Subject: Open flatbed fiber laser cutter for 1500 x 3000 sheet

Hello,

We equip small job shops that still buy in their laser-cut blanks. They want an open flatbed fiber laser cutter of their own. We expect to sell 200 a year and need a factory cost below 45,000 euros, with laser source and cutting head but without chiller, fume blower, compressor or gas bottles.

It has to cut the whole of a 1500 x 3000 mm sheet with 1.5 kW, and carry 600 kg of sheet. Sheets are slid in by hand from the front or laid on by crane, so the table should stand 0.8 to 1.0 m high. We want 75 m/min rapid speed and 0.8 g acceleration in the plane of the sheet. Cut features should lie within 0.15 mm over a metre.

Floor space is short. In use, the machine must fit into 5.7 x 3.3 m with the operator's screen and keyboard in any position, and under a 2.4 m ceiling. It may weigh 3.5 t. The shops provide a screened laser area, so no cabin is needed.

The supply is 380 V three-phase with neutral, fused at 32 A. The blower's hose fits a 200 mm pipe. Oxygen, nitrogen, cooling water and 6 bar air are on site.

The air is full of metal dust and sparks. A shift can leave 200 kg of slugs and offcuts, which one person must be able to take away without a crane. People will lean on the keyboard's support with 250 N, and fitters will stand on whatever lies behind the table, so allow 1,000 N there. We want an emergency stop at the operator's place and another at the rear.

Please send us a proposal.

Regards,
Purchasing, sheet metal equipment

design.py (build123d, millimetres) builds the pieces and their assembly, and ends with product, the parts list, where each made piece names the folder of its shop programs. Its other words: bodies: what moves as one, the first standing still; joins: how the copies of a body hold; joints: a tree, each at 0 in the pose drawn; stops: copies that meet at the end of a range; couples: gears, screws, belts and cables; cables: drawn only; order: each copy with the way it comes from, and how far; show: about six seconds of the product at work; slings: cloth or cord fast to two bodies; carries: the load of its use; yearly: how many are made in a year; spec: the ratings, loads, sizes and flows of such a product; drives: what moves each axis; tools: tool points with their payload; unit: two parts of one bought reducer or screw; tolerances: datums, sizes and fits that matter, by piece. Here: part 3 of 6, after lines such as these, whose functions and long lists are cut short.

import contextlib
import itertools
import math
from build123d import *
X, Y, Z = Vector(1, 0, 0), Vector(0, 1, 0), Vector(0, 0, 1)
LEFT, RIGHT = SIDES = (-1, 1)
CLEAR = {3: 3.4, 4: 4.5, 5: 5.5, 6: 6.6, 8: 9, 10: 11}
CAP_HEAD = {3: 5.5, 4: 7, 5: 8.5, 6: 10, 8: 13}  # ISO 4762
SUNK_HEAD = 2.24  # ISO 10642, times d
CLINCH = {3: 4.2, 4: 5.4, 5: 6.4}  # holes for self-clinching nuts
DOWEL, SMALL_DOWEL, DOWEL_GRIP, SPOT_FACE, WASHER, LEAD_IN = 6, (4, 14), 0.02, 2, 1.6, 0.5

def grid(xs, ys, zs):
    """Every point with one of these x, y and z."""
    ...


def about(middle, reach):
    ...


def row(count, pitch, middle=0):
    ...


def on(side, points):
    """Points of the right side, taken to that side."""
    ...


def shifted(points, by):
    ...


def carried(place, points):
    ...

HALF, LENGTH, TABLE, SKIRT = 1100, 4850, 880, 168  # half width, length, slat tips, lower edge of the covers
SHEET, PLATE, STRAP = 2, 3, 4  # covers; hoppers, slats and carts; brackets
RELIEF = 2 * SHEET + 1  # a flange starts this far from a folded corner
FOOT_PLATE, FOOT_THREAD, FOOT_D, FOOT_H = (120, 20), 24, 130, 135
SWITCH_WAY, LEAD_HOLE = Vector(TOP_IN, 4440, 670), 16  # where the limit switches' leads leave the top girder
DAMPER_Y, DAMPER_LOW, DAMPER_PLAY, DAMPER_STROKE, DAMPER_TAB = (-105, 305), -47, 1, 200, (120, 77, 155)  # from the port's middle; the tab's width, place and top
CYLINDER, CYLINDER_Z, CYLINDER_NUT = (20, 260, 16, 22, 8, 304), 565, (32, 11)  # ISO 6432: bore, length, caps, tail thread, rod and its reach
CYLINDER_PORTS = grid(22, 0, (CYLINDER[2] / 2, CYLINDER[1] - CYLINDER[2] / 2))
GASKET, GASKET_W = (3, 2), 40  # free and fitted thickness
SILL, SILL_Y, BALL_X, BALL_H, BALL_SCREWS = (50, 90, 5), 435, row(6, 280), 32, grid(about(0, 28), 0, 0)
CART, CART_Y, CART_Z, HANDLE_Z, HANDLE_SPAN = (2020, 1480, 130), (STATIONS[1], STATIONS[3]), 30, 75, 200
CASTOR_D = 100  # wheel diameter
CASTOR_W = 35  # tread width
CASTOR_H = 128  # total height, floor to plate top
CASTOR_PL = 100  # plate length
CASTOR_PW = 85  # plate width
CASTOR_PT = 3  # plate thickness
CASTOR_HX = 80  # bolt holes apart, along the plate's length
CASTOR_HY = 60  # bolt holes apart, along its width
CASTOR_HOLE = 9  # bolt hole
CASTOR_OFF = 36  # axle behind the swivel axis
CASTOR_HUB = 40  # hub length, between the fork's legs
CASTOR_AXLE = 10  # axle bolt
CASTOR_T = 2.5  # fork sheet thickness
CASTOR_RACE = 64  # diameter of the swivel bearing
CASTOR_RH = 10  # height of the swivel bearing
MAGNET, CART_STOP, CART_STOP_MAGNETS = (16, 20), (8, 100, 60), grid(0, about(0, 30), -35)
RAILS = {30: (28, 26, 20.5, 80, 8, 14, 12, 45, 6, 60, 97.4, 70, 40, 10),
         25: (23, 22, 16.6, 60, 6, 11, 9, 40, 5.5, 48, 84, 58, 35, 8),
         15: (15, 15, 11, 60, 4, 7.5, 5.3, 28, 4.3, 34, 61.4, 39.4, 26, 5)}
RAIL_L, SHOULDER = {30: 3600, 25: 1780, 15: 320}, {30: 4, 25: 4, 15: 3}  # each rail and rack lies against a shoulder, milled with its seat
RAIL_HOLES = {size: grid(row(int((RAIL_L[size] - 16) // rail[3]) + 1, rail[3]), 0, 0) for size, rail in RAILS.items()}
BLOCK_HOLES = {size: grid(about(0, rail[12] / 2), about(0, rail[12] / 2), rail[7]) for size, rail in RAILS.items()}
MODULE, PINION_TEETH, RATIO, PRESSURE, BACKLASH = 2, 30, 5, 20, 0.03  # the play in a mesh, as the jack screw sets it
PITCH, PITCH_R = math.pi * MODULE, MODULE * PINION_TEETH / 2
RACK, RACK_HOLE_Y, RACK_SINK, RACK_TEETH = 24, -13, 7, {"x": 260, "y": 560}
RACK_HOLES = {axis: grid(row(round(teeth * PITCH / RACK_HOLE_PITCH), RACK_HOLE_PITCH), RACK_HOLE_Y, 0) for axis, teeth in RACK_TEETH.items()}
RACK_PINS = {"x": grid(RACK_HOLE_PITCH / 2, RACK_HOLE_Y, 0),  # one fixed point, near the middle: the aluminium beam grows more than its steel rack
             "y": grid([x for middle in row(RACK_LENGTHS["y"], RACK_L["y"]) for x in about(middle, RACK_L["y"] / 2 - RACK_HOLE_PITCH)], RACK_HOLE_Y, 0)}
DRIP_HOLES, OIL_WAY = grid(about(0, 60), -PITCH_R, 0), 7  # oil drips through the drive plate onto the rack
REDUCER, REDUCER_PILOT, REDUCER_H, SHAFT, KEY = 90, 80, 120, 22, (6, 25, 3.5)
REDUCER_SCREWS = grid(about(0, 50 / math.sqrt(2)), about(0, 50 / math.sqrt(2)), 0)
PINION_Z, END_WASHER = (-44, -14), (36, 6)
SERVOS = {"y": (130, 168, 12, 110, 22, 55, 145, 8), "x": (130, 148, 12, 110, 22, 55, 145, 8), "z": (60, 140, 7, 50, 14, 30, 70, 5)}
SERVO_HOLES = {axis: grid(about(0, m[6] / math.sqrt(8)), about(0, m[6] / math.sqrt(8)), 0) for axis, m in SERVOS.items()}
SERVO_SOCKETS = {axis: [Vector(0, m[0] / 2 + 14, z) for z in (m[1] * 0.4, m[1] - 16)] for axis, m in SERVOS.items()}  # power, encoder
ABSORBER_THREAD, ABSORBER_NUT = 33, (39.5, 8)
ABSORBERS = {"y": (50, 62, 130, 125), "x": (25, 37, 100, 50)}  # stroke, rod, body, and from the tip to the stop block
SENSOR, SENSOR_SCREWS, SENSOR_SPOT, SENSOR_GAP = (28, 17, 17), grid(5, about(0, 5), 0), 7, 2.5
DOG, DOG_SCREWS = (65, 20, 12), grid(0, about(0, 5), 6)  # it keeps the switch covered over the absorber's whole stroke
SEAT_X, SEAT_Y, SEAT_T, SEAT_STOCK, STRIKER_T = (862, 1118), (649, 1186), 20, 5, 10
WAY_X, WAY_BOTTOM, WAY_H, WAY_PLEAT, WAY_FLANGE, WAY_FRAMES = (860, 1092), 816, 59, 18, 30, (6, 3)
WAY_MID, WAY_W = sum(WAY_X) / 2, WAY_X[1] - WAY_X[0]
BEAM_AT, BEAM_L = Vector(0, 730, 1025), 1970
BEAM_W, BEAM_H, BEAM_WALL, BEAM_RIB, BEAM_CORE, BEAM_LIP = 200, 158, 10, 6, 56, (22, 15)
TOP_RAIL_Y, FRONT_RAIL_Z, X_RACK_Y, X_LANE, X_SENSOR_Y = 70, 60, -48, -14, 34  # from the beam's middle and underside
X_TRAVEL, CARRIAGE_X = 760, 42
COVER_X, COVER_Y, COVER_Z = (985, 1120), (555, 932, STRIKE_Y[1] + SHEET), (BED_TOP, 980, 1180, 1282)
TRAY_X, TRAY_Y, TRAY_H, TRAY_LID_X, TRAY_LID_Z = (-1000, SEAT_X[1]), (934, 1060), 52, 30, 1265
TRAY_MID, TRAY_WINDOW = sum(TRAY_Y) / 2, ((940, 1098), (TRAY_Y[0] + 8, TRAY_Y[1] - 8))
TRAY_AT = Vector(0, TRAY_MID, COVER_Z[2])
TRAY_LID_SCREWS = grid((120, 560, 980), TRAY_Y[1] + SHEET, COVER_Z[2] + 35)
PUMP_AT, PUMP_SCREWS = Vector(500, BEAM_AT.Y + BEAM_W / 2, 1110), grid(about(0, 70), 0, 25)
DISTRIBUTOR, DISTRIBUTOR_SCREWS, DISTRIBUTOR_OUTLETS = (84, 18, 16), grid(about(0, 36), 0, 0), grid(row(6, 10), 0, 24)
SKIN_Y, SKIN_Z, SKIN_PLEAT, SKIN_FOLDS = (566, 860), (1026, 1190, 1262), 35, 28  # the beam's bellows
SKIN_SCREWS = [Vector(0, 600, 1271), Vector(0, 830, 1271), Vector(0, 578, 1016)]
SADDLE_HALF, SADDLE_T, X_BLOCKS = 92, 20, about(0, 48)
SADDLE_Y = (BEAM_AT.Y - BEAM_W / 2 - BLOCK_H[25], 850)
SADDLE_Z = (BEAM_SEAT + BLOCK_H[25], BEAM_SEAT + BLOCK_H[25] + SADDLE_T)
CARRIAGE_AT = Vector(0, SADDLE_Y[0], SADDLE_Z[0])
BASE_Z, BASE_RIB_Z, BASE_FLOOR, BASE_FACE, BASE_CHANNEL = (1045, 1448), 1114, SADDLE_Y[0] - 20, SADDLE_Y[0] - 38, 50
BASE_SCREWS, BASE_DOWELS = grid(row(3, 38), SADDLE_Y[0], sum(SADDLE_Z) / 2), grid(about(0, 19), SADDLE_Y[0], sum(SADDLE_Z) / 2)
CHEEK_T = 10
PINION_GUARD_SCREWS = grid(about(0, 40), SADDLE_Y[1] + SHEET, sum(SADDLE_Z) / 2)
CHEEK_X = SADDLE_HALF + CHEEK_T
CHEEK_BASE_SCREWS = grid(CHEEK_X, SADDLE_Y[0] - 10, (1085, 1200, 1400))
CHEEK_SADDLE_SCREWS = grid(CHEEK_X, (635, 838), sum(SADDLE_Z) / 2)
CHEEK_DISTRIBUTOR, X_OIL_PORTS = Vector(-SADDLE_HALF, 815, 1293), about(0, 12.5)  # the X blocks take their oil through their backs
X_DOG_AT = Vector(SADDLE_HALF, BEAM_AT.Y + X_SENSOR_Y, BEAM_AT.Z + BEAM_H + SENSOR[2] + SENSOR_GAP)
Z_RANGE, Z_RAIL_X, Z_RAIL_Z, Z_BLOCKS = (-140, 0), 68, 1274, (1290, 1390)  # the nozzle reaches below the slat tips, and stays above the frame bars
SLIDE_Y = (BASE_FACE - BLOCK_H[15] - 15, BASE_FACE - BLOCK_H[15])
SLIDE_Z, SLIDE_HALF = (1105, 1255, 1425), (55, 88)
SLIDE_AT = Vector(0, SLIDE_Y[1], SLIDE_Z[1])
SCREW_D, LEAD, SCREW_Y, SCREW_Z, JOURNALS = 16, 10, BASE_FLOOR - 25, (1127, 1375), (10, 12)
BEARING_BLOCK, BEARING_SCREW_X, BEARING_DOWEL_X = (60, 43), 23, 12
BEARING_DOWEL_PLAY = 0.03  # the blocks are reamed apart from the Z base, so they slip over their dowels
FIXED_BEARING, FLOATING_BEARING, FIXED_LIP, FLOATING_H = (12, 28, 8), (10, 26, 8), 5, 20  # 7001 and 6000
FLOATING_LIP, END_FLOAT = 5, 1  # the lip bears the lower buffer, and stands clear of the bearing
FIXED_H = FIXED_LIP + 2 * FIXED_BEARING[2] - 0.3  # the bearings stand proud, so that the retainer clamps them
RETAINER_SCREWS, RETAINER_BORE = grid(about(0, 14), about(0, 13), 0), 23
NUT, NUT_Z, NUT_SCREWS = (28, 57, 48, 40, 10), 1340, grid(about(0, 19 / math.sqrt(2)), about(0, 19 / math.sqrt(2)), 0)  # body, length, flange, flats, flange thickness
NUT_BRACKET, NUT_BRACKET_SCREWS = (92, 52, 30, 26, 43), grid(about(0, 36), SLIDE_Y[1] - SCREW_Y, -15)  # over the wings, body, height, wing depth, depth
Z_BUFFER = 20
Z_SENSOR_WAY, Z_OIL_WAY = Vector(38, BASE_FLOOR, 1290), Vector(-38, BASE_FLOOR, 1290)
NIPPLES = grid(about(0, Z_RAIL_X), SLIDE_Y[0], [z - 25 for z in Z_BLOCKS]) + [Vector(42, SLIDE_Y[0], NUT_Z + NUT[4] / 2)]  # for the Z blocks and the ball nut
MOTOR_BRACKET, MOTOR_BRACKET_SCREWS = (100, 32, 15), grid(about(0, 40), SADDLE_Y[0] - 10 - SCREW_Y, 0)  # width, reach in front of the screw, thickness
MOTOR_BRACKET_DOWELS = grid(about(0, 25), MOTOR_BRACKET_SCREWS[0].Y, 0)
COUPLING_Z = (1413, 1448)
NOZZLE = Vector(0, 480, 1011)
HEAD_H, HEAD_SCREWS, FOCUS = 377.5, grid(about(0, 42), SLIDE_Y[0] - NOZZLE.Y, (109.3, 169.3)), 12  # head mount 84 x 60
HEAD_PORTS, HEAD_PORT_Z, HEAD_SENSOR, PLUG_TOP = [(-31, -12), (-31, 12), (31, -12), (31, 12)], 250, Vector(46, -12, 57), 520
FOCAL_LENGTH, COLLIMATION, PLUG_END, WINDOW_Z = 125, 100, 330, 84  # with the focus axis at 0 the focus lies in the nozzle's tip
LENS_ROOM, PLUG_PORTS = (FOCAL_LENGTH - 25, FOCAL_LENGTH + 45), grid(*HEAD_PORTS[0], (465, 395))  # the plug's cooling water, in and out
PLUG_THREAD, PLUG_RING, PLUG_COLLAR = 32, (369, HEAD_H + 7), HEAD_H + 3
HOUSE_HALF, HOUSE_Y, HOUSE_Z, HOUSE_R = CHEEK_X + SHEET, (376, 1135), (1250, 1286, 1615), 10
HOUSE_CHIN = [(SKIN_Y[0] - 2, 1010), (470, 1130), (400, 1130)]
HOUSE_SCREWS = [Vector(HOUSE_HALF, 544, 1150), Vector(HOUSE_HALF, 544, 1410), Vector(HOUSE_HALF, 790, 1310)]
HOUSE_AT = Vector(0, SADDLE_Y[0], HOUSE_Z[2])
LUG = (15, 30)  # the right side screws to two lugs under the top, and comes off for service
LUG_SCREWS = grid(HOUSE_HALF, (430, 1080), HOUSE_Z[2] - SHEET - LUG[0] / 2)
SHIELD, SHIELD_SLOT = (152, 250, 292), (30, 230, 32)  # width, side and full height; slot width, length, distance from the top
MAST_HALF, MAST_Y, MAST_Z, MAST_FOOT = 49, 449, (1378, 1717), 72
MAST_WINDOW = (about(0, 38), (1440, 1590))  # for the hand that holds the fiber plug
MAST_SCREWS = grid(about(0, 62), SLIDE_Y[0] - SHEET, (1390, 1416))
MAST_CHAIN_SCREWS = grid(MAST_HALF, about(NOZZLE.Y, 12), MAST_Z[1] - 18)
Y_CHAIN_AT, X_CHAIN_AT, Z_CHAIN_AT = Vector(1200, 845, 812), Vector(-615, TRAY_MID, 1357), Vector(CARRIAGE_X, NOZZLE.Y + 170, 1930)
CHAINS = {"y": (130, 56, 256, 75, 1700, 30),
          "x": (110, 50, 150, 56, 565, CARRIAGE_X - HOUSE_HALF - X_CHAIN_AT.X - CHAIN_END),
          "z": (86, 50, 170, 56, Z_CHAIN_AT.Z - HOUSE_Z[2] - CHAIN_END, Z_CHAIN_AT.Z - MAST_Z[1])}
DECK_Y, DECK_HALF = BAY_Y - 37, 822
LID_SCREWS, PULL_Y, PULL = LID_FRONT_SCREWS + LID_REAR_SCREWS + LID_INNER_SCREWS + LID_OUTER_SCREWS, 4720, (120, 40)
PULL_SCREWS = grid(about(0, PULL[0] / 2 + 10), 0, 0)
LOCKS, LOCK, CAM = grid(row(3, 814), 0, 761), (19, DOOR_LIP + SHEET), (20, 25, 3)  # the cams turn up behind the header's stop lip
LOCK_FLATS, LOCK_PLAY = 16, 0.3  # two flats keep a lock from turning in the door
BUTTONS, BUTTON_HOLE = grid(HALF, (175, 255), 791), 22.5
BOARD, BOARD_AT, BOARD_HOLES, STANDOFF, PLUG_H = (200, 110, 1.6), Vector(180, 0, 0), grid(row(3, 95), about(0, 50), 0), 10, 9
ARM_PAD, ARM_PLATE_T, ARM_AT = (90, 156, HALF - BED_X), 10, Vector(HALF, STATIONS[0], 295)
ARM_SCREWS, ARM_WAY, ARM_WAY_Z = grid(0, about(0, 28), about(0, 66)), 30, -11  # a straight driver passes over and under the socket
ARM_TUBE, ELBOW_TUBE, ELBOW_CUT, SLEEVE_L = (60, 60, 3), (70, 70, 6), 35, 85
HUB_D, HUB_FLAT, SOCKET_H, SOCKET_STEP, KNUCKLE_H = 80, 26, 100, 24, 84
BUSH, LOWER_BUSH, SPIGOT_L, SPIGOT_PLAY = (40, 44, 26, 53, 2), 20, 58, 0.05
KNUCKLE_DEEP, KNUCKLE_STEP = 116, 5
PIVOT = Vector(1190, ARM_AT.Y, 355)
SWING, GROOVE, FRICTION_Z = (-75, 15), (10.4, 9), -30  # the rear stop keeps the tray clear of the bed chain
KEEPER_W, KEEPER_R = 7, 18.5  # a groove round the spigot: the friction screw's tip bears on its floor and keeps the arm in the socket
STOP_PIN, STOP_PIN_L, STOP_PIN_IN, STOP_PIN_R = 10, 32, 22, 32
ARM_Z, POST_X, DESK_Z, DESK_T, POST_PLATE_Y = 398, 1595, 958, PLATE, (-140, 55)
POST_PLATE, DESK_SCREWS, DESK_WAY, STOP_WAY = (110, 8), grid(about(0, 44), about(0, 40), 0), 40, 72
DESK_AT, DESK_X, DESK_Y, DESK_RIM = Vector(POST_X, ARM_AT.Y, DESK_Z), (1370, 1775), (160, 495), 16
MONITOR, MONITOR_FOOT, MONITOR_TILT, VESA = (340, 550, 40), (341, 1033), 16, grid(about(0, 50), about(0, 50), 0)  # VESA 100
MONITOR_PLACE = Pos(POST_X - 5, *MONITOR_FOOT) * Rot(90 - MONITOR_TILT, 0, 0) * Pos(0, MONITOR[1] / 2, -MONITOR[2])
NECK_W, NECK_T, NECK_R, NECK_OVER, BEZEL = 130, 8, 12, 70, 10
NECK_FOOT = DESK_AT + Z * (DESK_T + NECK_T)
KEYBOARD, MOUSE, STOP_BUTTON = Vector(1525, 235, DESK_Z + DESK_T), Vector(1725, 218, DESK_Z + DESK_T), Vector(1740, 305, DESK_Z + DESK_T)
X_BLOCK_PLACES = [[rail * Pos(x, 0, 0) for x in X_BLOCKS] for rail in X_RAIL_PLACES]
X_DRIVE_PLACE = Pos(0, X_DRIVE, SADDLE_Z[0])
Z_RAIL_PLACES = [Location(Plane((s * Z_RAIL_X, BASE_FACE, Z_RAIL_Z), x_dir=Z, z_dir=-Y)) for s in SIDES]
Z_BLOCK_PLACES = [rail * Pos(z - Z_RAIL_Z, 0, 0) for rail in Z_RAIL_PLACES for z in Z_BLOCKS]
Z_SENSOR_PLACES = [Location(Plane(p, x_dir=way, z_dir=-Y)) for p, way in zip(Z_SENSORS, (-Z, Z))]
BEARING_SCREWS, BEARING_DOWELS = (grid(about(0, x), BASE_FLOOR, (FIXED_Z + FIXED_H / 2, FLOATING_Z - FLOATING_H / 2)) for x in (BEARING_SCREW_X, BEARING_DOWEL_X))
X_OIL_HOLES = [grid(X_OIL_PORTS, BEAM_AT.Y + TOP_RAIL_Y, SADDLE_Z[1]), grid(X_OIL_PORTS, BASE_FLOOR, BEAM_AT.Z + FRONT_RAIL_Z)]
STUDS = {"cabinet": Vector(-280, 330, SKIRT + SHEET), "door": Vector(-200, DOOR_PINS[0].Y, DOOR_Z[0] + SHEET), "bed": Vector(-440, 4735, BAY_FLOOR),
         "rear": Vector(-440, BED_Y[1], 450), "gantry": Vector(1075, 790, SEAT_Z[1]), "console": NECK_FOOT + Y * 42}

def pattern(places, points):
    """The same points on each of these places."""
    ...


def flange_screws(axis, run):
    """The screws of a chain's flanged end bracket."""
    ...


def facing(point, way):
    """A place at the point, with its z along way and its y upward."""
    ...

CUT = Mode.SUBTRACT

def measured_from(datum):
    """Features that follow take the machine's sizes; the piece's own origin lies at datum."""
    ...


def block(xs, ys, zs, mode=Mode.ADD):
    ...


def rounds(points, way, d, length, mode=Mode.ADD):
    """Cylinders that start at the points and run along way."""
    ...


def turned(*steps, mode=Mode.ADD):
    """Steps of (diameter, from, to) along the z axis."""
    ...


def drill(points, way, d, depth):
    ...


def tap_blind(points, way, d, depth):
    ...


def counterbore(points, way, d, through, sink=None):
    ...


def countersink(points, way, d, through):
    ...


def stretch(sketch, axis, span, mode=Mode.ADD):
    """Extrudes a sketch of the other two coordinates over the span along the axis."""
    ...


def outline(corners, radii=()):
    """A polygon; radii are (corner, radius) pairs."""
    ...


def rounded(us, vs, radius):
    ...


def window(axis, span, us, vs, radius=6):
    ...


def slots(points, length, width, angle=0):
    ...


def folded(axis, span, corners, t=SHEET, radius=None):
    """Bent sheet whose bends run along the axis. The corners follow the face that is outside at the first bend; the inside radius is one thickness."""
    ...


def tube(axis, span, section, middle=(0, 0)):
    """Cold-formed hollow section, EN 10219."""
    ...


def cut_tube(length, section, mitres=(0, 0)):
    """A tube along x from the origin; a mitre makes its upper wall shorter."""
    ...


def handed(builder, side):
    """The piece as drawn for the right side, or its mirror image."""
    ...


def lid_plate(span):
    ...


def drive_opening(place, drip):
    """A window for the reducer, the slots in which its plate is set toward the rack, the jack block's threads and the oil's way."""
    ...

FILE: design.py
def make_tray_lid():
    """It stands on the tray's front wall and laps its rear wall."""
    front, back, end = TRAY_Y[0], TRAY_Y[1] + SHEET, COVER_X[1]
    with BuildPart() as lid, measured_from(TRAY_AT):
        folded("x", (TRAY_LID_X, end - RELIEF), [(front, TRAY_AT.Z + TRAY_H), (front, TRAY_LID_Z), (back, TRAY_LID_Z), (back, TRAY_AT.Z + 22)])
        folded("y", (front + RELIEF, back - RELIEF), [(end - 20, TRAY_LID_Z), (end, TRAY_LID_Z), (end, TRAY_AT.Z + 1)])
        drill(TRAY_LID_SCREWS, -Y, CLEAR[5], SHEET)
    return lid.part


# ================================================================ carriage and Z axis
def make_saddle():
    with BuildPart() as saddle, measured_from(CARRIAGE_AT):
        block(about(0, SADDLE_HALF), SADDLE_Y, SADDLE_Z)
        drive_opening(X_DRIVE_PLACE, DRIP_HOLES[0])
        drill(X_OIL_HOLES[0], -Z, OIL_WAY, SEAT_T)
        counterbore(shifted(pattern(X_BLOCK_PLACES[0], BLOCK_HOLES[25]), Z * SADDLE_T), -Z, 6, SADDLE_T, SPOT_FACE)  # size 25 blocks
        tap_blind(BASE_SCREWS, Y, 8, 20)
        tap_blind(shifted(PINION_GUARD_SCREWS, -Y * SHEET), -Y, 5, 12)
        drill(BASE_DOWELS, Y, DOWEL - DOWEL_GRIP, 15)
        for side in SIDES:
            tap_blind(on(side, shifted(CHEEK_SADDLE_SCREWS, -X * CHEEK_T)), -X * side, 6, 14)
    return saddle.part


def make_pinion_guard():
    """It closes the gap between the saddle and the beam's rear edge."""
    back, low = SADDLE_Y[1] + SHEET, BEAM_AT.Z + BEAM_H + 3
    with BuildPart() as guard, measured_from(CARRIAGE_AT):
        folded("x", about(0, SADDLE_HALF - 1), [(back, SADDLE_Z[1]), (back, low), (BEAM_AT.Y + BEAM_W / 2 - 10, low)])
        drill(PINION_GUARD_SCREWS, -Y, CLEAR[5], SHEET)
    return guard.part


def small_dowel_holes(points, way, grip=0):
    drill(points, way, SMALL_DOWEL[0] - grip, SMALL_DOWEL[1] / 2 + 1)


def make_z_base():
    """Two ribs carry the Z rails; the ball screw lies between them."""
    back = SADDLE_Y[0]
    with BuildPart() as base, measured_from(CARRIAGE_AT):
        block(about(0, SADDLE_HALF), (BASE_FLOOR, back), BASE_Z)
        for side in SIDES:
            block((side * BASE_CHANNEL, side * SADDLE_HALF), (BASE_FACE, BASE_FLOOR), (BASE_RIB_Z, BASE_Z[1]))
            block((side * (Z_RAIL_X + RAILS[15][0] / 2), side * SADDLE_HALF), (BASE_FACE - SHOULDER[15], BASE_FACE), (BASE_RIB_Z, BASE_Z[1]))
            tap_blind(on(side, shifted(CHEEK_BASE_SCREWS, -X * CHEEK_T)), -X * side, 6, 14)
        counterbore(shifted(pattern(X_BLOCK_PLACES[1], BLOCK_HOLES[25]), Y * (BASE_FLOOR - back)), Y, 6, back - BASE_FLOOR, SPOT_FACE)  # size 25 blocks
        drill([Z_SENSOR_WAY, Z_OIL_WAY], Y, LEAD_HOLE, back - BASE_FLOOR)
        drill(X_OIL_HOLES[1], Y, OIL_WAY, back - BASE_FLOOR)
        counterbore(shifted(BASE_SCREWS, Y * (BASE_FLOOR - back)), Y, 8, back - BASE_FLOOR)
        drill(BASE_DOWELS, -Y, DOWEL, back - BASE_FLOOR)
        tap_blind(pattern(Z_RAIL_PLACES, RAIL_HOLES[15]), Y, 4, 12)  # size 15 rails
        tap_blind(BEARING_SCREWS, Y, 5, 14)
        small_dowel_holes(BEARING_DOWELS, Y, DOWEL_GRIP)
        small_dowel_holes(shifted(MOTOR_BRACKET_DOWELS, Vector(0, SCREW_Y, BASE_Z[1])), -Z, DOWEL_GRIP)
        tap_blind(pattern(Z_SENSOR_PLACES, SENSOR_SCREWS), Y, 3, 10)
        tap_blind(shifted(MOTOR_BRACKET_SCREWS, Vector(0, SCREW_Y, BASE_Z[1])), -Z, 6, 18)
    return base.part


def make_cheek(side):
    """It braces the Z base against the saddle, closes the bellows, carries the switch dog and meets the shock absorber."""
    nose, clear, lane, step = BASE_FACE - 22, SADDLE_Z[0] - 11, about(BEAM_AT.Y + X_LANE, 18), X_DOG_AT.Y + DOG[1] / 2 + 1
    tongue, rear, throat, low = BEAM_AT.Z + BEAM_H + 5, BEAM_AT.Y + BEAM_W / 2 + 6, SADDLE_Y[0] + 10, SKIN_SCREWS[2].Z - 10
    with BuildPart() as cheek:
        with measured_from(CARRIAGE_AT):
            stretch(outline([(nose, low + 56), (SKIN_Y[0] + 2, low), (throat, low), (throat, clear), (lane[0], clear), (lane[0], tongue), (lane[1], tongue), (lane[1], X_DOG_AT.Z), (step, X_DOG_AT.Z),
                             (step, clear), (rear, clear), (rear, SKIN_Z[1]), (SKIN_Y[1] + 4, SKIN_Z[1]), (SKIN_Y[1] + 4, HOUSE_Z[1] + 20), (throat, BASE_Z[1]), (nose, BASE_Z[1])], [((throat, clear), 6)]),
                    "x", (SADDLE_HALF, CHEEK_X))
            countersink(CHEEK_BASE_SCREWS + CHEEK_SADDLE_SCREWS, -X, 6, CHEEK_T)
            drill(HOUSE_SCREWS, -X, 5, SHEET + CHEEK_T)
            drill(shifted(SKIN_SCREWS, X * CHEEK_X), -X, 4, CHEEK_T)
            drill(shifted(DOG_SCREWS, X_DOG_AT), X, CLEAR[4], CHEEK_T)
            if side == LEFT:
                drill(on(LEFT, carried(facing(CHEEK_DISTRIBUTOR, X), DISTRIBUTOR_SCREWS)), X, 4, CHEEK_T)
        handed(cheek, side)
    return cheek.part


def make_cheek_left():
    return make_cheek(LEFT)


def make_cheek_right():
    return make_cheek(RIGHT)


def bearing_block(height):
    """The block about the screw's axis, with its two screws and two dowels into the Z base."""
    back = BASE_FLOOR - SCREW_Y
    block(about(0, BEARING_BLOCK[0] / 2), (back - BEARING_BLOCK[1], back), (0, height))
    counterbore(grid(about(0, BEARING_SCREW_X), back - BEARING_BLOCK[1], height / 2), Y, 5, BEARING_BLOCK[1])
    small_dowel_holes(grid(about(0, BEARING_DOWEL_X), back, height / 2), -Y, -BEARING_DOWEL_PLAY)


def lead_in(d, z, size=LEAD_IN):
    """A chamfer at the upper mouth of a bore on the z axis."""
    with Locations((0, 0, z - size)):
        Cone(d / 2, d / 2 + size, size, align=(Align.CENTER, Align.CENTER, Align.MIN), mode=CUT)


def make_fixed_block():
    with BuildPart() as housing:
        bearing_block(FIXED_H)
        turned((RETAINER_BORE, 0, FIXED_LIP), (FIXED_BEARING[1], FIXED_LIP, FIXED_H), mode=CUT)  # two 7001, H7
        lead_in(FIXED_BEARING[1], FIXED_H)
        tap_blind(shifted(RETAINER_SCREWS, Z * FIXED_H), -Z, 4, 9)
    return housing.part


def make_floating_block():
    """It is fitted with its lip upward."""
    with BuildPart() as housing:
        bearing_block(FLOATING_H)
        turned((RETAINER_BORE, 0, FLOATING_LIP), (FLOATING_BEARING[1], FLOATING_LIP, FLOATING_H), mode=CUT)  # 6000, H7
        lead_in(FLOATING_BEARING[1], FLOATING_H)
    return housing.part


def make_bearing_retainer():
    with BuildPart() as retainer:
        stretch(rounded(about(0, 20), about(0, 18), 4), "z", (0, STRAP))
        drill([(0, 0, 0)], Z, RETAINER_BORE, STRAP)
        drill(RETAINER_SCREWS, Z, CLEAR[4], STRAP)
    return retainer.part


def make_nut_bracket():
    """Its wings pass over the limit switches."""
    wings, body, height, wing_depth, depth = NUT_BRACKET
    front = SLIDE_Y[1] - SCREW_Y
    corners = [(wings / 2, front), (wings / 2, front + wing_depth), (body / 2, front + wing_depth), (body / 2, front + depth)]
    with BuildPart() as bracket:
        stretch(outline(corners + [(-x, y) for x, y in corners[::-1]], [((s * body / 2, front + wing_depth), 9) for s in SIDES]), "z", (-height, 0))
        turned((NUT[0], -height, 0), mode=CUT)  # 16 x 10 ball nut, H7
        lead_in(NUT[0], 0)
        tap_blind(NUT_SCREWS, -Z, 5, 12)
        tap_blind(NUT_BRACKET_SCREWS, Y, 6, 14)
    return bracket.part


def make_motor_bracket():
    width, reach, thick = MOTOR_BRACKET
    with BuildPart() as bracket:
        stretch(rounded(about(0, width / 2), (-reach, SADDLE_Y[0] - SCREW_Y), 4), "z", (0, thick))
        turned((SERVOS["z"][3], 0, thick), mode=CUT)  # frame 60 servo
        lead_in(SERVOS["z"][3], thick)
        drill(SERVO_HOLES["z"], Z, 5, thick)
        drill(MOTOR_BRACKET_DOWELS, Z, SMALL_DOWEL[0], thick)
        counterbore(shifted(MOTOR_BRACKET_SCREWS, Z * thick), -Z, 6, thick)
    return bracket.part


def make_z_slide():
    (low, waist, top), (narrow, wide), (front, back) = SLIDE_Z, SLIDE_HALF, SLIDE_Y
    corners = [(narrow, low), (narrow, waist), (wide, waist), (wide, top)]
    with BuildPart() as slide, measured_from(SLIDE_AT):
        stretch(outline(corners + [(-x, z) for x, z in corners[::-1]], [((s * narrow, waist), 12) for s in SIDES]), "y", SLIDE_Y)
        counterbore(shifted(pattern(Z_BLOCK_PLACES, BLOCK_HOLES[15]), Y * (front - back)), Y, 4, back - front, 7)  # size 15 blocks
        counterbore(shifted(NUT_BRACKET_SCREWS, Vector(0, SCREW_Y + front - back, NUT_Z)), Y, 6, back - front)
        drill(shifted(HEAD_SCREWS, NOZZLE) + NIPPLES, Y, 6, back - front)
        drill(MAST_SCREWS, Y, 5, SHEET + back - front)
    return slide.part

def make_chain_mast():
    """It rides on the slide and carries the upright chain's end."""
    x, back = MAST_HALF, SLIDE_Y[0]
    with BuildPart() as mast, measured_from(SLIDE_AT):
        folded("z", (MAST_Z[0], SLIDE_Z[2]), [(-MAST_FOOT, back), (SHEET - x, back), (SHEET - x, MAST_Y + SHEET), (x - SHEET, MAST_Y + SHEET), (x - SHEET, back), (MAST_FOOT, back)])
        folded("z", (SLIDE_Z[2], MAST_Z[1]), [(-x, back - RELIEF), (-x, MAST_Y), (x, MAST_Y), (x, back - RELIEF)])
        window("y", (MAST_Y, MAST_Y + SHEET), *MAST_WINDOW, 12)
        drill(MAST_SCREWS, Y, CLEAR[5], SHEET)
        drill(MAST_CHAIN_SCREWS, -X, CLEAR[4], 2 * x)
    return mast.part


def make_carriage_side(side):
    """One side of the carriage's cover, with half of its front."""
    (front, back), (brow, low, top) = HOUSE_Y, HOUSE_Z
    top, back, x = top - SHEET, back - SHEET, HOUSE_HALF
    with BuildPart() as cover:
        with measured_from(HOUSE_AT):
            stretch(outline([(front + HOUSE_R + 1, brow), (front + HOUSE_R + 1, top), (back - 3, top), (back, top - 3), (back, low), (HOUSE_CHIN[0][0], low), *HOUSE_CHIN]), "x", (x - SHEET, x))
            folded("z", (brow, top), [(x, front + 30), (x, front), (0, front)], radius=HOUSE_R - SHEET)
            drill(HOUSE_SCREWS, -X, CLEAR[5], SHEET)
            if side == LEFT:
                width, height, radius = CHAINS["x"][:3]
                window("x", (x - SHEET, x), about(TRAY_MID, width / 2 - 2), about(X_CHAIN_AT.Z + radius, height / 2 - 2), 3)
                drill([Vector(x, p.Y, p.Z) for p in flange_screws("x", 1)], -X, CLINCH[5], SHEET)
            else:
                drill(LUG_SCREWS, -X, CLEAR[5], SHEET)
        handed(cover, side)
    return cover.part


def make_carriage_side_left():
    return make_carriage_side(LEFT)


def make_carriage_side_right():
    return make_carriage_side(RIGHT)


def make_carriage_top():
    (front, back), (_, low, top), x = HOUSE_Y, HOUSE_Z, HOUSE_HALF
    width, height, radius = CHAINS["z"][:3]
    with BuildPart() as cover, measured_from(HOUSE_AT):
        stretch(outline([(-x, front), (x, front), (x, back - 10), (-x, back - 10)], [((s * x, front), HOUSE_R) for s in SIDES]), "z", (top - SHEET, top))
        folded("x", about(0, x), [(back - 20, top), (back, top), (back, low)])
        window("z", (top - SHEET, top), about(0, MAST_HALF + 4), (MAST_Y - 4, SLIDE_Y[0] + 4), 4)
        window("z", (top - SHEET, top), about(0, width / 2 - 2), about(Z_CHAIN_AT.Y + radius, height / 2 - 2), 3)
        drill(shifted(flange_screws("z", 0), -X * CARRIAGE_X), -Z, CLINCH[5], SHEET)
    return cover.part


def make_cover_lug():
    with BuildPart() as lug:
        block((-LUG[0], 0), about(0, LUG[1] / 2), about(0, LUG[0] / 2))
        drill([(0, 0, 0)], -X, 5, LUG[0])
    return lug.part


def make_front_insert():
    (width, edge, full), (slot, length, down) = SHIELD, SHIELD_SLOT
    with BuildPart() as insert:
        stretch(outline([(-width / 2, 0), (width / 2, 0), (width / 2, -edge), (0, -full), (-width / 2, -edge)]), "y", (-PLATE, 0))
        window("y", (-PLATE, 0), about(0, slot / 2), (-down - length, -down), 3)
    return insert.part


# ================================================================ console
def make_arm_plate():
    with BuildPart() as plate:
        stretch(rounded(about(0, ARM_PAD[0] / 2), about(0, ARM_PAD[1] / 2), 5), "x", (0, ARM_PLATE_T))
        drill(ARM_SCREWS, X, CLEAR[8], ARM_PLATE_T)
        drill([(0, 0, ARM_WAY_Z)], X, ARM_WAY, ARM_PLATE_T)
    return plate.part


STUB_L = PIVOT.X - HUB_FLAT - HALF - ARM_PLATE_T
ARM_L = POST_X - ELBOW_CUT - SLEEVE_L - PIVOT.X - HUB_FLAT
UPRIGHT_L = DESK_Z - POST_PLATE[1] - ARM_Z - ELBOW_CUT - SLEEVE_L
GORE_L, MITRE = ELBOW_CUT * math.sqrt(2), 22.5


def make_arm_stub():
    return cut_tube(STUB_L, ARM_TUBE)


def make_arm_tube():
    return cut_tube(ARM_L, ARM_TUBE)


def make_arm_upright():
    with BuildPart() as upright:
        tube("x", (0, UPRIGHT_L), ARM_TUBE)
        drill([(UPRIGHT_L - STOP_WAY, 0, -ARM_TUBE[1] / 2)], Z, LEAD_HOLE, ARM_TUBE[2])
    return upright.part


def make_elbow_sleeve():
    return cut_tube(SLEEVE_L, ELBOW_TUBE, (0, MITRE))


def make_elbow_gore():
    return cut_tube(GORE_L, ELBOW_TUBE, (MITRE, MITRE))


def make_arm_socket():
    with BuildSketch() as groove:
        SlotArc(Edge.make_circle(STOP_PIN_R, start_angle=90 + SWING[0], end_angle=90 + SWING[1]), GROOVE[0])
    with BuildPart() as socket:
        turned((HUB_D, -SOCKET_H, 0))
        chamfer(socket.edges().filter_by(GeomType.CIRCLE), 1)
        turned((BUSH[1], -SOCKET_H, 0), mode=CUT)  # two bushes 40 x 44, H7
        lead_in(BUSH[1], 0)
        block((-HUB_D, -HUB_FLAT), about(0, HUB_D), (-SOCKET_H, -SOCKET_STEP), CUT)
        stretch(groove.sketch, "z", (-GROOVE[1], 0), CUT)
        drill([(-HUB_FLAT, 0, ARM_AT.Z + ARM_WAY_Z - PIVOT.Z)], X, ARM_WAY, HUB_FLAT)
        drill([(0, -HUB_D / 2, FRICTION_Z)], Y, 8, HUB_D / 2)
    return socket.part


def make_arm_knuckle():
    way_z = ARM_Z - PIVOT.Z - BUSH[4]
    with BuildPart() as knuckle:
        turned((HUB_D, 0, KNUCKLE_H), (BUSH[0] - SPIGOT_PLAY, -SPIGOT_L, 0))
        circles = knuckle.edges().filter_by(GeomType.CIRCLE).sort_by(Axis.Z)
        chamfer([circles[0], circles[-1]], 1)
        low, high = about(FRICTION_Z - BUSH[4], KEEPER_W / 2)
        lathed((KEEPER_R, low), (BUSH[0] / 2, low), (BUSH[0] / 2, high), (KEEPER_R, high), mode=CUT)
        turned((ARM_WAY, -SPIGOT_L, KNUCKLE_DEEP - SPIGOT_L), mode=CUT)
        block((HUB_FLAT, HUB_D), about(0, HUB_D), (KNUCKLE_STEP, KNUCKLE_H), CUT)
        drill([(HUB_FLAT, 0, way_z)], -X, ARM_WAY, HUB_FLAT)
        drill([(0, STOP_PIN_R, 0)], Z, STOP_PIN - DOWEL_GRIP, STOP_PIN_IN + 1)
    return knuckle.part


def make_post_plate():
    with BuildPart() as plate:
        stretch(rounded(about(0, POST_PLATE[0] / 2), POST_PLATE_Y, 8), "z", (-POST_PLATE[1], 0))
        drill(DESK_SCREWS, -Z, CLEAR[6], POST_PLATE[1])
        drill([(0, 0, 0)], -Z, DESK_WAY, POST_PLATE[1])
    return plate.part


def make_keyboard_tray():
    (x0, x1), (y0, y1), top = DESK_X, DESK_Y, DESK_Z + DESK_RIM
    relief = 2 * DESK_T + 1
    with BuildPart() as tray, measured_from(DESK_AT):
        folded("y", (y0 + relief, y1), [(x0, top), (x0, DESK_Z), (x1, DESK_Z), (x1, top)], DESK_T)
        folded("x", (x0 + relief, x1 - relief), [(y0, top), (y0, DESK_Z), (y0 + 20, DESK_Z)], DESK_T)
        drill(shifted(DESK_SCREWS, DESK_AT), Z, CLEAR[6], DESK_T)
        drill([DESK_AT], Z, DESK_WAY, DESK_T)
        drill([STOP_BUTTON], -Z, BUTTON_HOLE, DESK_T)
    return tray.part


def make_monitor_neck():
    middle, low = MONITOR_PLACE.position, DESK_Z + DESK_T
    tip = (MONITOR_PLACE * Pos(0, NECK_OVER, 0)).position
    heel = middle.Y - (middle.Z - low) * math.tan(math.radians(MONITOR_TILT))
    with BuildPart() as neck, measured_from(DESK_AT):
        folded("x", about(middle.X, NECK_W / 2), [(DESK_Y[1], low), (heel, low), (tip.Y, tip.Z)], NECK_T, NECK_R)
        drill(shifted(DESK_SCREWS, NECK_FOOT), -Z, 6, NECK_T)
        drill([NECK_FOOT], -Z, DESK_WAY, NECK_T)
        drill([STUDS["console"]], -Z, 5, NECK_T)
        with Locations(MONITOR_PLACE):
            drill(VESA, -Z, CLEAR[4], NECK_T)
            window("z", (-NECK_T, 0), about(0, 25), (-150, -100))
    return neck.part


# ================================================================ standard parts
def hexagon(across, span, mode=Mode.ADD):
    with BuildSketch() as sketch:
        RegularPolygon(across / 2, 6, major_radius=False)
    stretch(sketch.sketch, "z", span, mode)


def lathed(*corners, mode=Mode.ADD):
    """An outline of (radius, z), turned about the z axis."""
    with BuildPart() as solid:
        revolve(Plane.XZ * outline(list(corners)), Axis.Z)
    add(solid.part, mode=mode)


def shank(d, length):
    tip = min(0.6, 0.12 * d)
    return [(0, -length), (d / 2 - tip, -length), (d / 2, tip - length)]


def make_cap_screw(d, length):
    r = CAP_HEAD[d] / 2
    with BuildPart() as screw:
        lathed(*shank(d, length), (d / 2, 0), (r, 0), (r, 0.9 * d), (r - 0.08 * d, d), (0, d))
        hexagon({3: 2.5, 4: 3, 5: 4, 6: 5, 8: 6}[d], (0.45 * d, d), CUT)
    return screw.part


def make_button_screw(d, length):
    r, high = {4: 7.6, 5: 9.5, 6: 10.5, 8: 14}[d] / 2, 0.55 * d
    with BuildPart() as screw:
        lathed(*shank(d, length), (d / 2, 0), (r, 0), (r, 0.15 * high), (0.85 * r, 0.5 * high), (0.45 * r, high), (0, high))
        hexagon({4: 2.5, 5: 3, 6: 4, 8: 5}[d], (0.4 * high, high), CUT)
    return screw.part


def make_sunk_screw(d, length):
    with BuildPart() as screw:
        lathed(*shank(d, length), (d / 2, (1 - SUNK_HEAD) * d / 2), (SUNK_HEAD * d / 2, 0), (0, 0))
        hexagon({3: 2, 6: 4}[d], (-0.4 * d, 0), CUT)
    return screw.part


def make_nut(d, across, high):
    with BuildPart() as nut:
        hexagon(across, (0, high))
        turned((d, 0, high), mode=CUT)
    return nut.part


def make_clinch_nut(d, across, high):
    with BuildPart() as nut:
        turned((across, 0, high), (CLINCH[d], -0.9, 0))
        turned((d, -0.9, high), mode=CUT)
    return nut.part


def make_ring(bore, outside, high):
    with BuildPart() as ring:
        turned((outside, 0, high))
        turned((bore, 0, high), mode=CUT)
    return ring.part


def make_dowel(d, length):
    with BuildPart() as dowel:
        turned((d, 0, length))
        chamfer(dowel.edges().filter_by(GeomType.CIRCLE), 0.6)
    return dowel.part


def make_friction_screw():
    with BuildPart() as screw:
        turned((8, -18, 0), (6, -20, -18))
        hexagon(4, (-5, 0), CUT)
    return screw.part


def make_standoff():
    with BuildPart() as standoff:
        hexagon(5.5, (0, STANDOFF))
        turned((3, -6, 0))
        turned((3, 3, STANDOFF), mode=CUT)
    return standoff.part


def make_flanged_bush():
    with BuildPart() as bush:
        turned((BUSH[1], BUSH[4] - BUSH[2], 0), (BUSH[3], 0, BUSH[4]))
        turned((BUSH[0], -BUSH[2], BUSH[4]), mode=CUT)
    return bush.part


def make_levelling_foot():
    with BuildPart() as foot:
        lathed((0, 0), (FOOT_D / 2, 0), (FOOT_D / 2, 10), (24, 22), (FOOT_THREAD / 2, 22), (FOOT_THREAD / 2, FOOT_H - 2), (FOOT_THREAD / 2 - 2, FOOT_H), (0, FOOT_H))
        hexagon(30, (22, 36))
    return foot.part


def make_castor_plate():
    with BuildPart() as plate:
        with Locations((0, 0, -CASTOR_PT / 2)):
            Box(CASTOR_PL, CASTOR_PW, CASTOR_PT)
        fillet(plate.edges().filter_by(Axis.Z), 2.5 * CASTOR_PT)
        with GridLocations(CASTOR_HX, CASTOR_HY, 2, 2):
            Hole(CASTOR_HOLE / 2)
        with Locations((0, 0, -CASTOR_PT)):  # upper ball race
            Cone(0.36 * CASTOR_RACE, 0.46 * CASTOR_RACE, 0.45 * CASTOR_RH, rotation=(180, 0, 0), align=(Align.CENTER, Align.CENTER, Align.MIN))
        floor = CASTOR_PT + CASTOR_RH + CASTOR_T
        with Locations((0, 0, -floor / 2 - 0.2)):  # king pin, riveted under the fork
            Cylinder(CASTOR_AXLE / 2 + 1, floor + 0.4 - CASTOR_PT)
        with Locations((0, 0, -floor - 0.2)):
            Cone(0.8 * CASTOR_AXLE + 1, 0.6 * CASTOR_AXLE, 0.3 * CASTOR_AXLE, rotation=(180, 0, 0), align=(Align.CENTER, Align.CENTER, Align.MIN))
        Cylinder(0.8 * CASTOR_AXLE, CASTOR_PT, mode=Mode.SUBTRACT)  # the pin's head lies sunk in the plate
    return plate.part


def make_castor_fork():
    top, axle = -CASTOR_PT - CASTOR_RH, CASTOR_D / 2 - CASTOR_H
    with BuildPart() as fork:
        with BuildSketch(Plane.YZ):  # bent sheet: a crown and two legs
            with Locations((0, top - CASTOR_H)):
                RectangleRounded(CASTOR_HUB + 2 * CASTOR_T, 2 * CASTOR_H, 2.5 * CASTOR_T)
                RectangleRounded(CASTOR_HUB, 2 * CASTOR_H - 2 * CASTOR_T, 1.5 * CASTOR_T, mode=Mode.SUBTRACT)
        extrude(amount=2 * CASTOR_D, both=True)
        with BuildSketch(Plane.XZ):  # outline from the side
            with Locations((-CASTOR_OFF, axle)):
                Circle(1.3 * CASTOR_AXLE)
            with Locations((0, top - CASTOR_RH / 2)):
                Rectangle(CASTOR_RACE, CASTOR_RH)
            make_hull()
        extrude(amount=CASTOR_D, both=True, mode=Mode.INTERSECT)
        with Locations((0, 0, top)):  # lower ball race
            Cone(CASTOR_RACE / 2, 0.46 * CASTOR_RACE, 0.5 * CASTOR_RH, align=(Align.CENTER, Align.CENTER, Align.MIN))
        with Locations((0, 0, top)):
            Cylinder(CASTOR_AXLE / 2 + 1.1, 3 * CASTOR_RH, mode=Mode.SUBTRACT)
        with Locations(Location((-CASTOR_OFF, 0, axle), (90, 0, 0))):
            Cylinder(CASTOR_AXLE / 2, CASTOR_HUB + 2 * CASTOR_T + 1.6 * CASTOR_AXLE)
        for side in (-1, 1):  # bolt head and nut
            with BuildSketch(Plane((-CASTOR_OFF, side * (CASTOR_HUB / 2 + CASTOR_T), axle), (1, 0, 0), (0, side, 0))):
                RegularPolygon(0.8 * CASTOR_AXLE, 6, major_radius=False)
            extrude(amount=0.65 * CASTOR_AXLE)
    return fork.part


def make_castor_wheel():
    with BuildPart() as wheel:
        with Locations(Location((-CASTOR_OFF, 0, CASTOR_D / 2 - CASTOR_H), (90, 0, 0))):
            Cylinder(CASTOR_D / 2, CASTOR_W)
        fillet(wheel.edges().filter_by(GeomType.CIRCLE), 0.16 * CASTOR_W)
        for side in (-1, 1):
            with Locations(Location((-CASTOR_OFF, side * CASTOR_W / 2, CASTOR_D / 2 - CASTOR_H), (90, 0, 0))):
                Cylinder(0.38 * CASTOR_D, 0.06 * CASTOR_W, mode=Mode.SUBTRACT)  # the rim lies in from the tread
                Cylinder(0.33 * CASTOR_D, 0.6 * CASTOR_W, mode=Mode.SUBTRACT)
        with Locations(Location((-CASTOR_OFF, 0, CASTOR_D / 2 - CASTOR_H), (90, 0, 0))):
            Cylinder(0.9 * CASTOR_AXLE + 2, CASTOR_HUB - 0.4)
            Cylinder(CASTOR_AXLE / 2 + 0.1, 2 * CASTOR_HUB, mode=Mode.SUBTRACT)
    return wheel.part


def make_pot_magnet():
    with BuildPart() as magnet:
        turned((MAGNET[0], 0, MAGNET[1]))
        turned((4, 0, 6), mode=CUT)
    return magnet.part


def make_grease_nipple():
    with BuildPart() as nipple:
        hexagon(7, (0, 3))
        lathed((0, -5), (3, -5), (3, 3), (2.2, 5), (3.25, 8), (2, 10), (0, 10))
    return nipple.part


def make_lid_gasket():
    span = (-SHEET - GASKET[0], -SHEET)
    with BuildPart() as gasket:
        lid_plate(span)
        window("z", span, about(0, DECK_HALF / 2 - 2 - GASKET_W), about(0, (LENGTH - DECK_Y) / 2 - GASKET_W))
    return gasket.part


def make_bow_handle():
    with BuildPart() as handle:
        rounds(grid(about(0, HANDLE_SPAN / 2), 0, 0), Z, 16, 45)
        rounds([(-HANDLE_SPAN / 2 - 15, 0, 45)], X, 20, HANDLE_SPAN + 30)
        drill(grid(about(0, HANDLE_SPAN / 2), 0, 0), Z, 6, 12)
    return handle.part


def make_recessed_pull():
    x, y = PULL[0] / 2, PULL[1] / 2
    with BuildPart() as pull:
        stretch(rounded(about(0, x + 17), about(0, y + 5), 6), "z", (0, 1.5))
        stretch(rounded(about(0, x - 0.5), about(0, y - 0.5), 6), "z", (-20, 0))
        window("z", (-18, 2), about(0, x - 2.5), about(0, y - 2.5), 4)
        drill(PULL_SCREWS, Z, CLEAR[4], 2)
    return pull.part


def make_ball_transfer():
    with BuildPart() as unit:
        stretch(outline([(-46, 0), (0, -26), (46, 0), (0, 26)], [((-46, 0), 9), ((46, 0), 9), ((0, -26), 21), ((0, 26), 21)]), "z", (0, 2))
        lathed((0, 0), (19, 0), (19, 16), (14, 24), (0, 24))
        with Locations((0, 0, BALL_H - 12.7)):
            Sphere(12.7)
        drill(BALL_SCREWS, Z, CLEAR[5], 2)
    return unit.part


def make_lock_barrel():
    with BuildPart() as barrel:
        lathed((0, -LOCK[1]), (LOCK[0] / 2, -LOCK[1]), (LOCK[0] / 2, 0), (13, 0), (11, 3), (0, 3))
        for side in SIDES:
            block((side * LOCK_FLATS / 2, side * LOCK[0]), about(0, LOCK[0]), (-LOCK[1], 0), CUT)
        block(about(0, 1), about(0, 4), (-5, 3), CUT)
        drill([(0, 0, -LOCK[1])], Z, 4, 8)
    return barrel.part


def make_lock_cam():
    """Both edges of its nose are ramps, which draw the door onto the stop lip."""
    width, reach, thick = CAM
    with BuildPart() as cam:
        stretch(rounded(about(0, width / 2), (-width / 2, reach), 5), "z", (-thick, 0))
        for side in SIDES:
            stretch(outline([(side * 3, 0), (side * width / 2, 0), (side * width / 2, 1 - thick)]), "y", (width / 2, reach), CUT)
        drill([(0, 0, 0)], -Z, CLEAR[4], thick)
    return cam.part


# ================================================================ guides and drives
def rail_section(size, play=0):
    width, high, waist = RAILS[size][:3]
    w, n = width / 2 + play, waist / 2 + play
    half = [(w, -play), (w, high * 0.45), (n, high * 0.58), (n, high * 0.68), (w, high * 0.8), (w, high * 0.95 + play), (w - high * 0.05, high + play)]
    return outline(half + [(-y, z) for y, z in half[::-1]])


def make_rail(size):
    _, high, _, _, screw, head, sink = RAILS[size][:7]
    with BuildPart() as rail:
        stretch(rail_section(size), "x", about(0, RAIL_L[size] / 2))
        drill(RAIL_HOLES[size], Z, screw + (1 if screw > 4 else 0.5), high)
        drill(shifted(RAIL_HOLES[size], Z * high), -Z, head, sink)
    return rail.part


def make_rail_block(size):
    high, gap, width, length, steel, _, deep = RAILS[size][7:]
    with BuildPart() as carriage:
        block(about(0, steel / 2), about(0, width / 2), (gap, high))
        block(about(0, length / 2), about(0, width / 2 - 1), (gap, high - 2))  # end caps and wipers
        stretch(rail_section(size, 0.15), "x", about(0, length), CUT)
        drill(BLOCK_HOLES[size], -Z, RAILS[size][4], deep)
    return carriage.part


def make_rack(axis):
    """Its pitch line is the x axis, with a gap at each end."""
    lean, half = math.tan(math.radians(PRESSURE)), RACK_TEETH[axis] * PITCH / 2
    tip, root = PITCH / 4 - BACKLASH / 4 - MODULE * lean, PITCH / 4 - BACKLASH / 4 + 1.25 * MODULE * lean
    teeth = [p for x in row(RACK_TEETH[axis], PITCH) for p in ((x - root, -1.25 * MODULE), (x - tip, MODULE), (x + tip, MODULE), (x + root, -1.25 * MODULE))]
    with BuildPart() as rack:
        stretch(outline([(-half, MODULE - RACK), (-half, -1.25 * MODULE), *teeth, (half, -1.25 * MODULE), (half, MODULE - RACK)]), "z", (0, RACK))
        counterbore(shifted(RACK_HOLES[axis], Z * RACK), -Z, 6, RACK, RACK_SINK)
        drill(RACK_PINS[axis], Z, DOWEL, RACK)
    return rack.part


def make_pinion():
    """A tooth points along -y, the keyway along +y."""
    base, root = PITCH_R * math.cos(math.radians(PRESSURE)), PITCH_R - 1.25 * MODULE

    def involute(r):
        angle = math.acos(min(base / r, 1))
        return math.tan(angle) - angle

    flank = [(r, (PITCH / 4 - BACKLASH / 4) / PITCH_R + involute(PITCH_R) - involute(r)) for r in (root, base, PITCH_R - 1, PITCH_R, PITCH_R + 1, PITCH_R + MODULE)]
    tooth = [(r, -a) for r, a in flank] + flank[::-1]
    with BuildPart() as pinion:
        stretch(outline([(r * math.sin(a + k * math.tau / PINION_TEETH), -r * math.cos(a + k * math.tau / PINION_TEETH)) for k in range(PINION_TEETH) for r, a in tooth]), "z", PINION_Z)
        turned((SHAFT, *PINION_Z), mode=CUT)
        block(about(0, KEY[0] / 2), (0, SHAFT / 2 + 2.8), PINION_Z, CUT)  # DIN 6885
    return pinion.part


def key_outline():
    return slots([Vector(0, sum(PINION_Z) / 2)], KEY[1], KEY[0], 90)


def make_key():
    with BuildPart() as key:
        stretch(key_outline(), "y", (SHAFT / 2 - KEY[2], SHAFT / 2 - KEY[2] + KEY[0]))
    return key.part


def make_reducer_housing():
    frame, _, _, pilot = SERVOS["y"][:4]
    with BuildPart() as housing:
        turned((REDUCER_PILOT - 0.02, -10, 0), (REDUCER - 2, 20, 75))
        stretch(rounded(about(0, REDUCER / 2), about(0, REDUCER / 2), 8), "z", (0, 20))
        stretch(rounded(about(0, frame / 2), about(0, frame / 2), 12), "z", (75, REDUCER_H))
        turned((30.2, -10, 22), (71, 22, 61), (45, 61, REDUCER_H), (pilot, REDUCER_H - 6, REDUCER_H), mode=CUT)
        drill(REDUCER_SCREWS, Z, 6, 12)
        drill(shifted(SERVO_HOLES["y"], Z * REDUCER_H), -Z, 8, 16)
    return housing.part


def make_reducer_output():
    """Output shaft and planet carrier."""
    with BuildPart() as output:
        turned((SHAFT, PINION_Z[0] + 0.5, PINION_Z[1]), (30, PINION_Z[1], 22.1), (70, 22.1, 60))
        turned((19, 34, 60), (6, PINION_Z[0], PINION_Z[0] + 17), mode=CUT)
        stretch(key_outline(), "y", (SHAFT / 2 - KEY[2], SHAFT), CUT)
    return output.part


def make_reducer_input():
    """Sun and the hub that clamps the motor's shaft."""
    with BuildPart() as sun:
        turned((18, 35, 61.1), (44.8, 61.1, 110))
        turned((SERVOS["y"][4], 64, 110), mode=CUT)
    return sun.part


def make_servo(axis):
    frame, length, flange, pilot, shaft, _, _, screw = SERVOS[axis]
    h, corner = frame / 2, 0.32 * frame
    case = outline([(u * a, v * b) for u, v, turn in ((1, 1, 1), (-1, 1, -1), (-1, -1, 1), (1, -1, -1)) for a, b in ((h, h - corner), (h - corner, h))[::turn]])
    with BuildPart() as servo:
        turned((pilot - 0.02, -3, 0), (0.8 * frame, length - 28, length))
        stretch(rounded(about(0, h), about(0, h), 0.08 * frame), "z", (0, flange))
        stretch(case, "z", (flange, length - 28))
        for socket in SERVO_SOCKETS[axis]:
            rounds([socket], -Y, 0.2 * frame + 4, 0.2 * frame + 14)
        turned((shaft + 0.2, -3, length - 20), (0.5 * frame, 20, length - 50), mode=CUT)
        drill(SERVO_HOLES[axis], Z, CLEAR[screw], flange)
    return servo.part


def make_rotor(axis):
    frame, length, _, _, shaft, out = SERVOS[axis][:6]
    with BuildPart() as rotor:
        turned((shaft, -out, length - 21), (0.5 * frame - 1, 20.1, length - 50.1))
    return rotor.part


def make_ball_screw():
    low, top = SCREW_Z[0] - SCREW_Z[1], 36
    with BuildPart() as screw:
        turned((JOURNALS[0], low - 11, low), (SCREW_D, low, 0), (JOURNALS[1], 0, top), (JOURNALS[0], top, top + 15))
        lathed((4.8, low - 8), (6, low - 8), (6, low - 9.1), (4.8, low - 9.1), mode=CUT)  # DIN 471
    return screw.part


def make_ball_nut():
    body, length, flange, flats, thick = NUT
    with BuildPart() as nut:
        turned((flange, 0, thick), (body - 0.02, thick - length, 0))
        block(about(0, flange), about(0, flats / 2), about(0, length), Mode.INTERSECT)
        turned((SCREW_D + 0.4, -length, thick), mode=CUT)
        drill(NUT_SCREWS + grid(about(0, 19), 0, 0), Z, CLEAR[5], thick)
    return nut.part


def make_bearing_ring(size, outer):
    """One ring of a ball bearing; the outer takes the balls and shields."""
    bore, outside, width = size
    split = bore + 0.32 * (outside - bore)
    r, far = ((split + 0.1) / 2, outside / 2) if outer else (split / 2, bore / 2)
    with BuildPart() as ring:
        lathed((far, 0), (r, 0), (r, width / 2 - 1.5), (r - 0.8, width / 2 - 0.7), (r - 0.8, width / 2 + 0.7), (r, width / 2 + 1.5), (r, width), (far, width))
    return ring.part


def make_circlip():
    with BuildPart() as clip:
        turned((14, 0, 1))
        turned((9.6, 0, 1), mode=CUT)
        block((0, 7), about(0, 1), (0, 1), CUT)
    return clip.part


def make_lock_nut():
    with BuildPart() as nut:
        turned((16.5, 0, 6))
        hexagon(19, (6, 18))
        turned((JOURNALS[1], 0, 18), mode=CUT)
    return nut.part


def make_coupling():
    length = COUPLING_Z[1] - COUPLING_Z[0]
    with BuildPart() as coupling:
        turned((30, 0, 13), (27, 13, length - 13), (30, length - 13, length))
        turned((JOURNALS[0], 0, 16), (SERVOS["z"][4], 16, length), mode=CUT)
    return coupling.part


def make_z_buffer():
    with BuildPart() as ring:
        turned((34, 0, 8), (27, 8, Z_BUFFER))
        turned((SCREW_D + 1, 0, Z_BUFFER), mode=CUT)
    return ring.part


def make_absorber(axis):
    """The threaded body of a shock absorber, about its rod's tip."""
    stroke, rod, body, _ = ABSORBERS[axis]
    with BuildPart() as absorber:
        turned((ABSORBER_THREAD, rod, rod + body))
        turned((8.1, rod, rod + stroke + 12), mode=CUT)
    return absorber.part


def make_absorber_rod(axis):
    with BuildPart() as rod:
        turned((20, 0, 10), (8, 10, ABSORBERS[axis][1] + 10))
    return rod.part


def make_absorber_nut():
    """A slotted ring, as a hexagon would not clear the bed."""
    outside, high = ABSORBER_NUT
    with BuildPart() as nut:
        turned((outside, 0, high))
        turned((ABSORBER_THREAD, 0, high), mode=CUT)
        with PolarLocations(outside / 2, 4):
            Box(3, 5, 3 * high, mode=CUT)
    return nut.part


def make_air_cylinder():
    bore, length, cap, thread, rod, _ = CYLINDER
    with BuildPart() as cylinder:
        turned((thread, -20, length + 20), (27, 0, cap), (27, length - cap, length))
        rounds(CYLINDER_PORTS, -X, 9, 12)
        turned((bore, cap, length - cap), (rod + 0.2, length - cap, length + 20), mode=CUT)
    return cylinder.part


def make_cylinder_rod():
    bore, length, cap, _, rod, reach = CYLINDER
    with BuildPart() as piston:
        turned((bore - 0.1, cap, length - cap - DAMPER_STROKE), (rod, cap, reach))
    return piston.part


def make_limit_switch():
    """It senses through the top of its raised half; its lead leaves along +x."""
    with BuildPart() as switch:
        block(about(0, SENSOR[0] / 2), about(0, SENSOR[1] / 2), (0, SENSOR[2]))
        block((0, SENSOR[0]), about(0, SENSOR[1]), (SENSOR[2] - 4, SENSOR[2]), CUT)
        drill(SENSOR_SCREWS, Z, CLEAR[3], SENSOR[2])
    return switch.part


def make_oil_pump():
    with BuildPart() as pump:
        block(about(0, 80), (0, 3), (5, 45))
        stretch(rounded(about(0, 58), (3, 78), 10), "z", (-65, 45))
        rounds([(-25, 58, 45)], Z, 30, 14)
        drill(PUMP_SCREWS, Y, CLEAR[6], 3)
    return pump.part


def make_oil_distributor():
    """The main line passes through it from end to end."""
    length, width, high = DISTRIBUTOR
    with BuildPart() as distributor:
        block(about(0, length / 2), about(0, width / 2), (0, high))
        rounds(DISTRIBUTOR_OUTLETS, -Z, 8, DISTRIBUTOR_OUTLETS[0].Z - high)
        drill(DISTRIBUTOR_SCREWS, Z, CLEAR[4], high)
    return distributor.part


# ================================================================ cutting head, about the nozzle's tip
def make_head_body():
    back = HEAD_SCREWS[0].Y
    with BuildPart() as head:
        lathed((0, 26), (21, 26), (24, 44), (0, 44))
        stretch(rounded(about(0, 34), (-27, 27), 5), "z", (44, 100))
        stretch(rounded(about(0, 36), about(0, back), 4), "z", (100, 192))
        stretch(rounded(about(0, 37), (-26, 26), 6), "z", (192, HEAD_PORT_Z - 14))
        turned((50, HEAD_PORT_Z - 14, 342), (52, 342, 368), (PLUG_THREAD, 368, HEAD_H))
        rounds([(x, y, HEAD_PORT_Z - 14) for x, y in HEAD_PORTS], Z, 11, 14)  # water in and out, gas, focus plug
        rounds([HEAD_SENSOR], -X, 8, 12)  # height sensor's socket
        stretch(slots([Vector(0, z) for z in {p.Z for p in HEAD_SCREWS}], 98, 14), "y", (back - 14, back))
        counterbore(shifted(HEAD_SCREWS, -Y * 14), Y, 6, 14, 8)
        turned((24, 26, LENS_ROOM[0]), (44, *LENS_ROOM), (28, LENS_ROOM[1], PLUG_END), (30, *about(PLUG_END - COLLIMATION, 1)), (22, PLUG_END, HEAD_H), mode=CUT)
        block(about(0, 22), (-27, 20), (78, 92), CUT)
    return head.part


def make_focus_mover():
    """The moving part of the linear motor, with a seat for the lens."""
    with BuildPart() as mover:
        turned((43.8, LENS_ROOM[0] + FOCUS, LENS_ROOM[1] - FOCUS))
        turned((28, *LENS_ROOM), (30, *about(FOCAL_LENGTH, 1)), mode=CUT)
    return mover.part


def make_lens(z):
    with BuildPart() as lens:
        lathed((0, z - 3), (7, z - 2.4), (14, z - 1), (15, z - 1), (15, z + 1), (14, z + 1), (7, z + 2.4), (0, z + 3))
    return lens.part


def make_window_drawer():
    with BuildPart() as drawer:
        block(about(0, 22), (-27, 20), (78, 92))
        stretch(rounded(about(0, 31), (72, 98), 4), "y", (-32, -27))
        rounds(grid(about(0, 22), -32, 85), -Y, 12, 7)
        turned((24, 78, 92), (28, WINDOW_Z, WINDOW_Z + 4), mode=CUT)
    return drawer.part


def make_protective_window():
    with BuildPart() as glass:
        turned((28, WINDOW_Z, WINDOW_Z + 4))
    return glass.part


def make_ceramic_ring():
    with BuildPart() as ring:
        turned((28, 11, 17), (43, 17, 26))
        turned((12, 11, 26), mode=CUT)
    return ring.part


def make_nozzle():
    with BuildPart() as nozzle:
        lathed((1, 0), (3, 0), (14, 7), (14, 11), (6, 11))
    return nozzle.part


def make_fiber_plug():
    with BuildPart() as plug:
        turned((22, PLUG_END, HEAD_H), (PLUG_THREAD - 1.5, HEAD_H, PLUG_COLLAR), (28, PLUG_COLLAR, 470), (14, 470, PLUG_TOP))  # QBH
        for port, way in zip(PLUG_PORTS, (-Z, Z)):  # water elbows
            rounds([port], way, 11, 18)
            knee = port + way * 12
            rounds([knee], Vector(-knee.X, -knee.Y, 0).normalized(), 8, 22)
    return plug.part


def make_plug_ring():
    with BuildPart() as ring:
        turned((PLUG_THREAD + 10, *PLUG_RING))
        turned((PLUG_THREAD, PLUG_RING[0], PLUG_COLLAR), (28.2, *PLUG_RING), mode=CUT)
    return ring.part


# ================================================================ bellows and chains
def way_section(inset, wall):
    x, z = WAY_W / 2 - inset, WAY_H - inset
    return [(-x, 0), (-x, z), (x, z), (x, 0), (x - wall, 0), (x - wall, z - wall), (wall - x, z - wall), (wall - x, 0)]
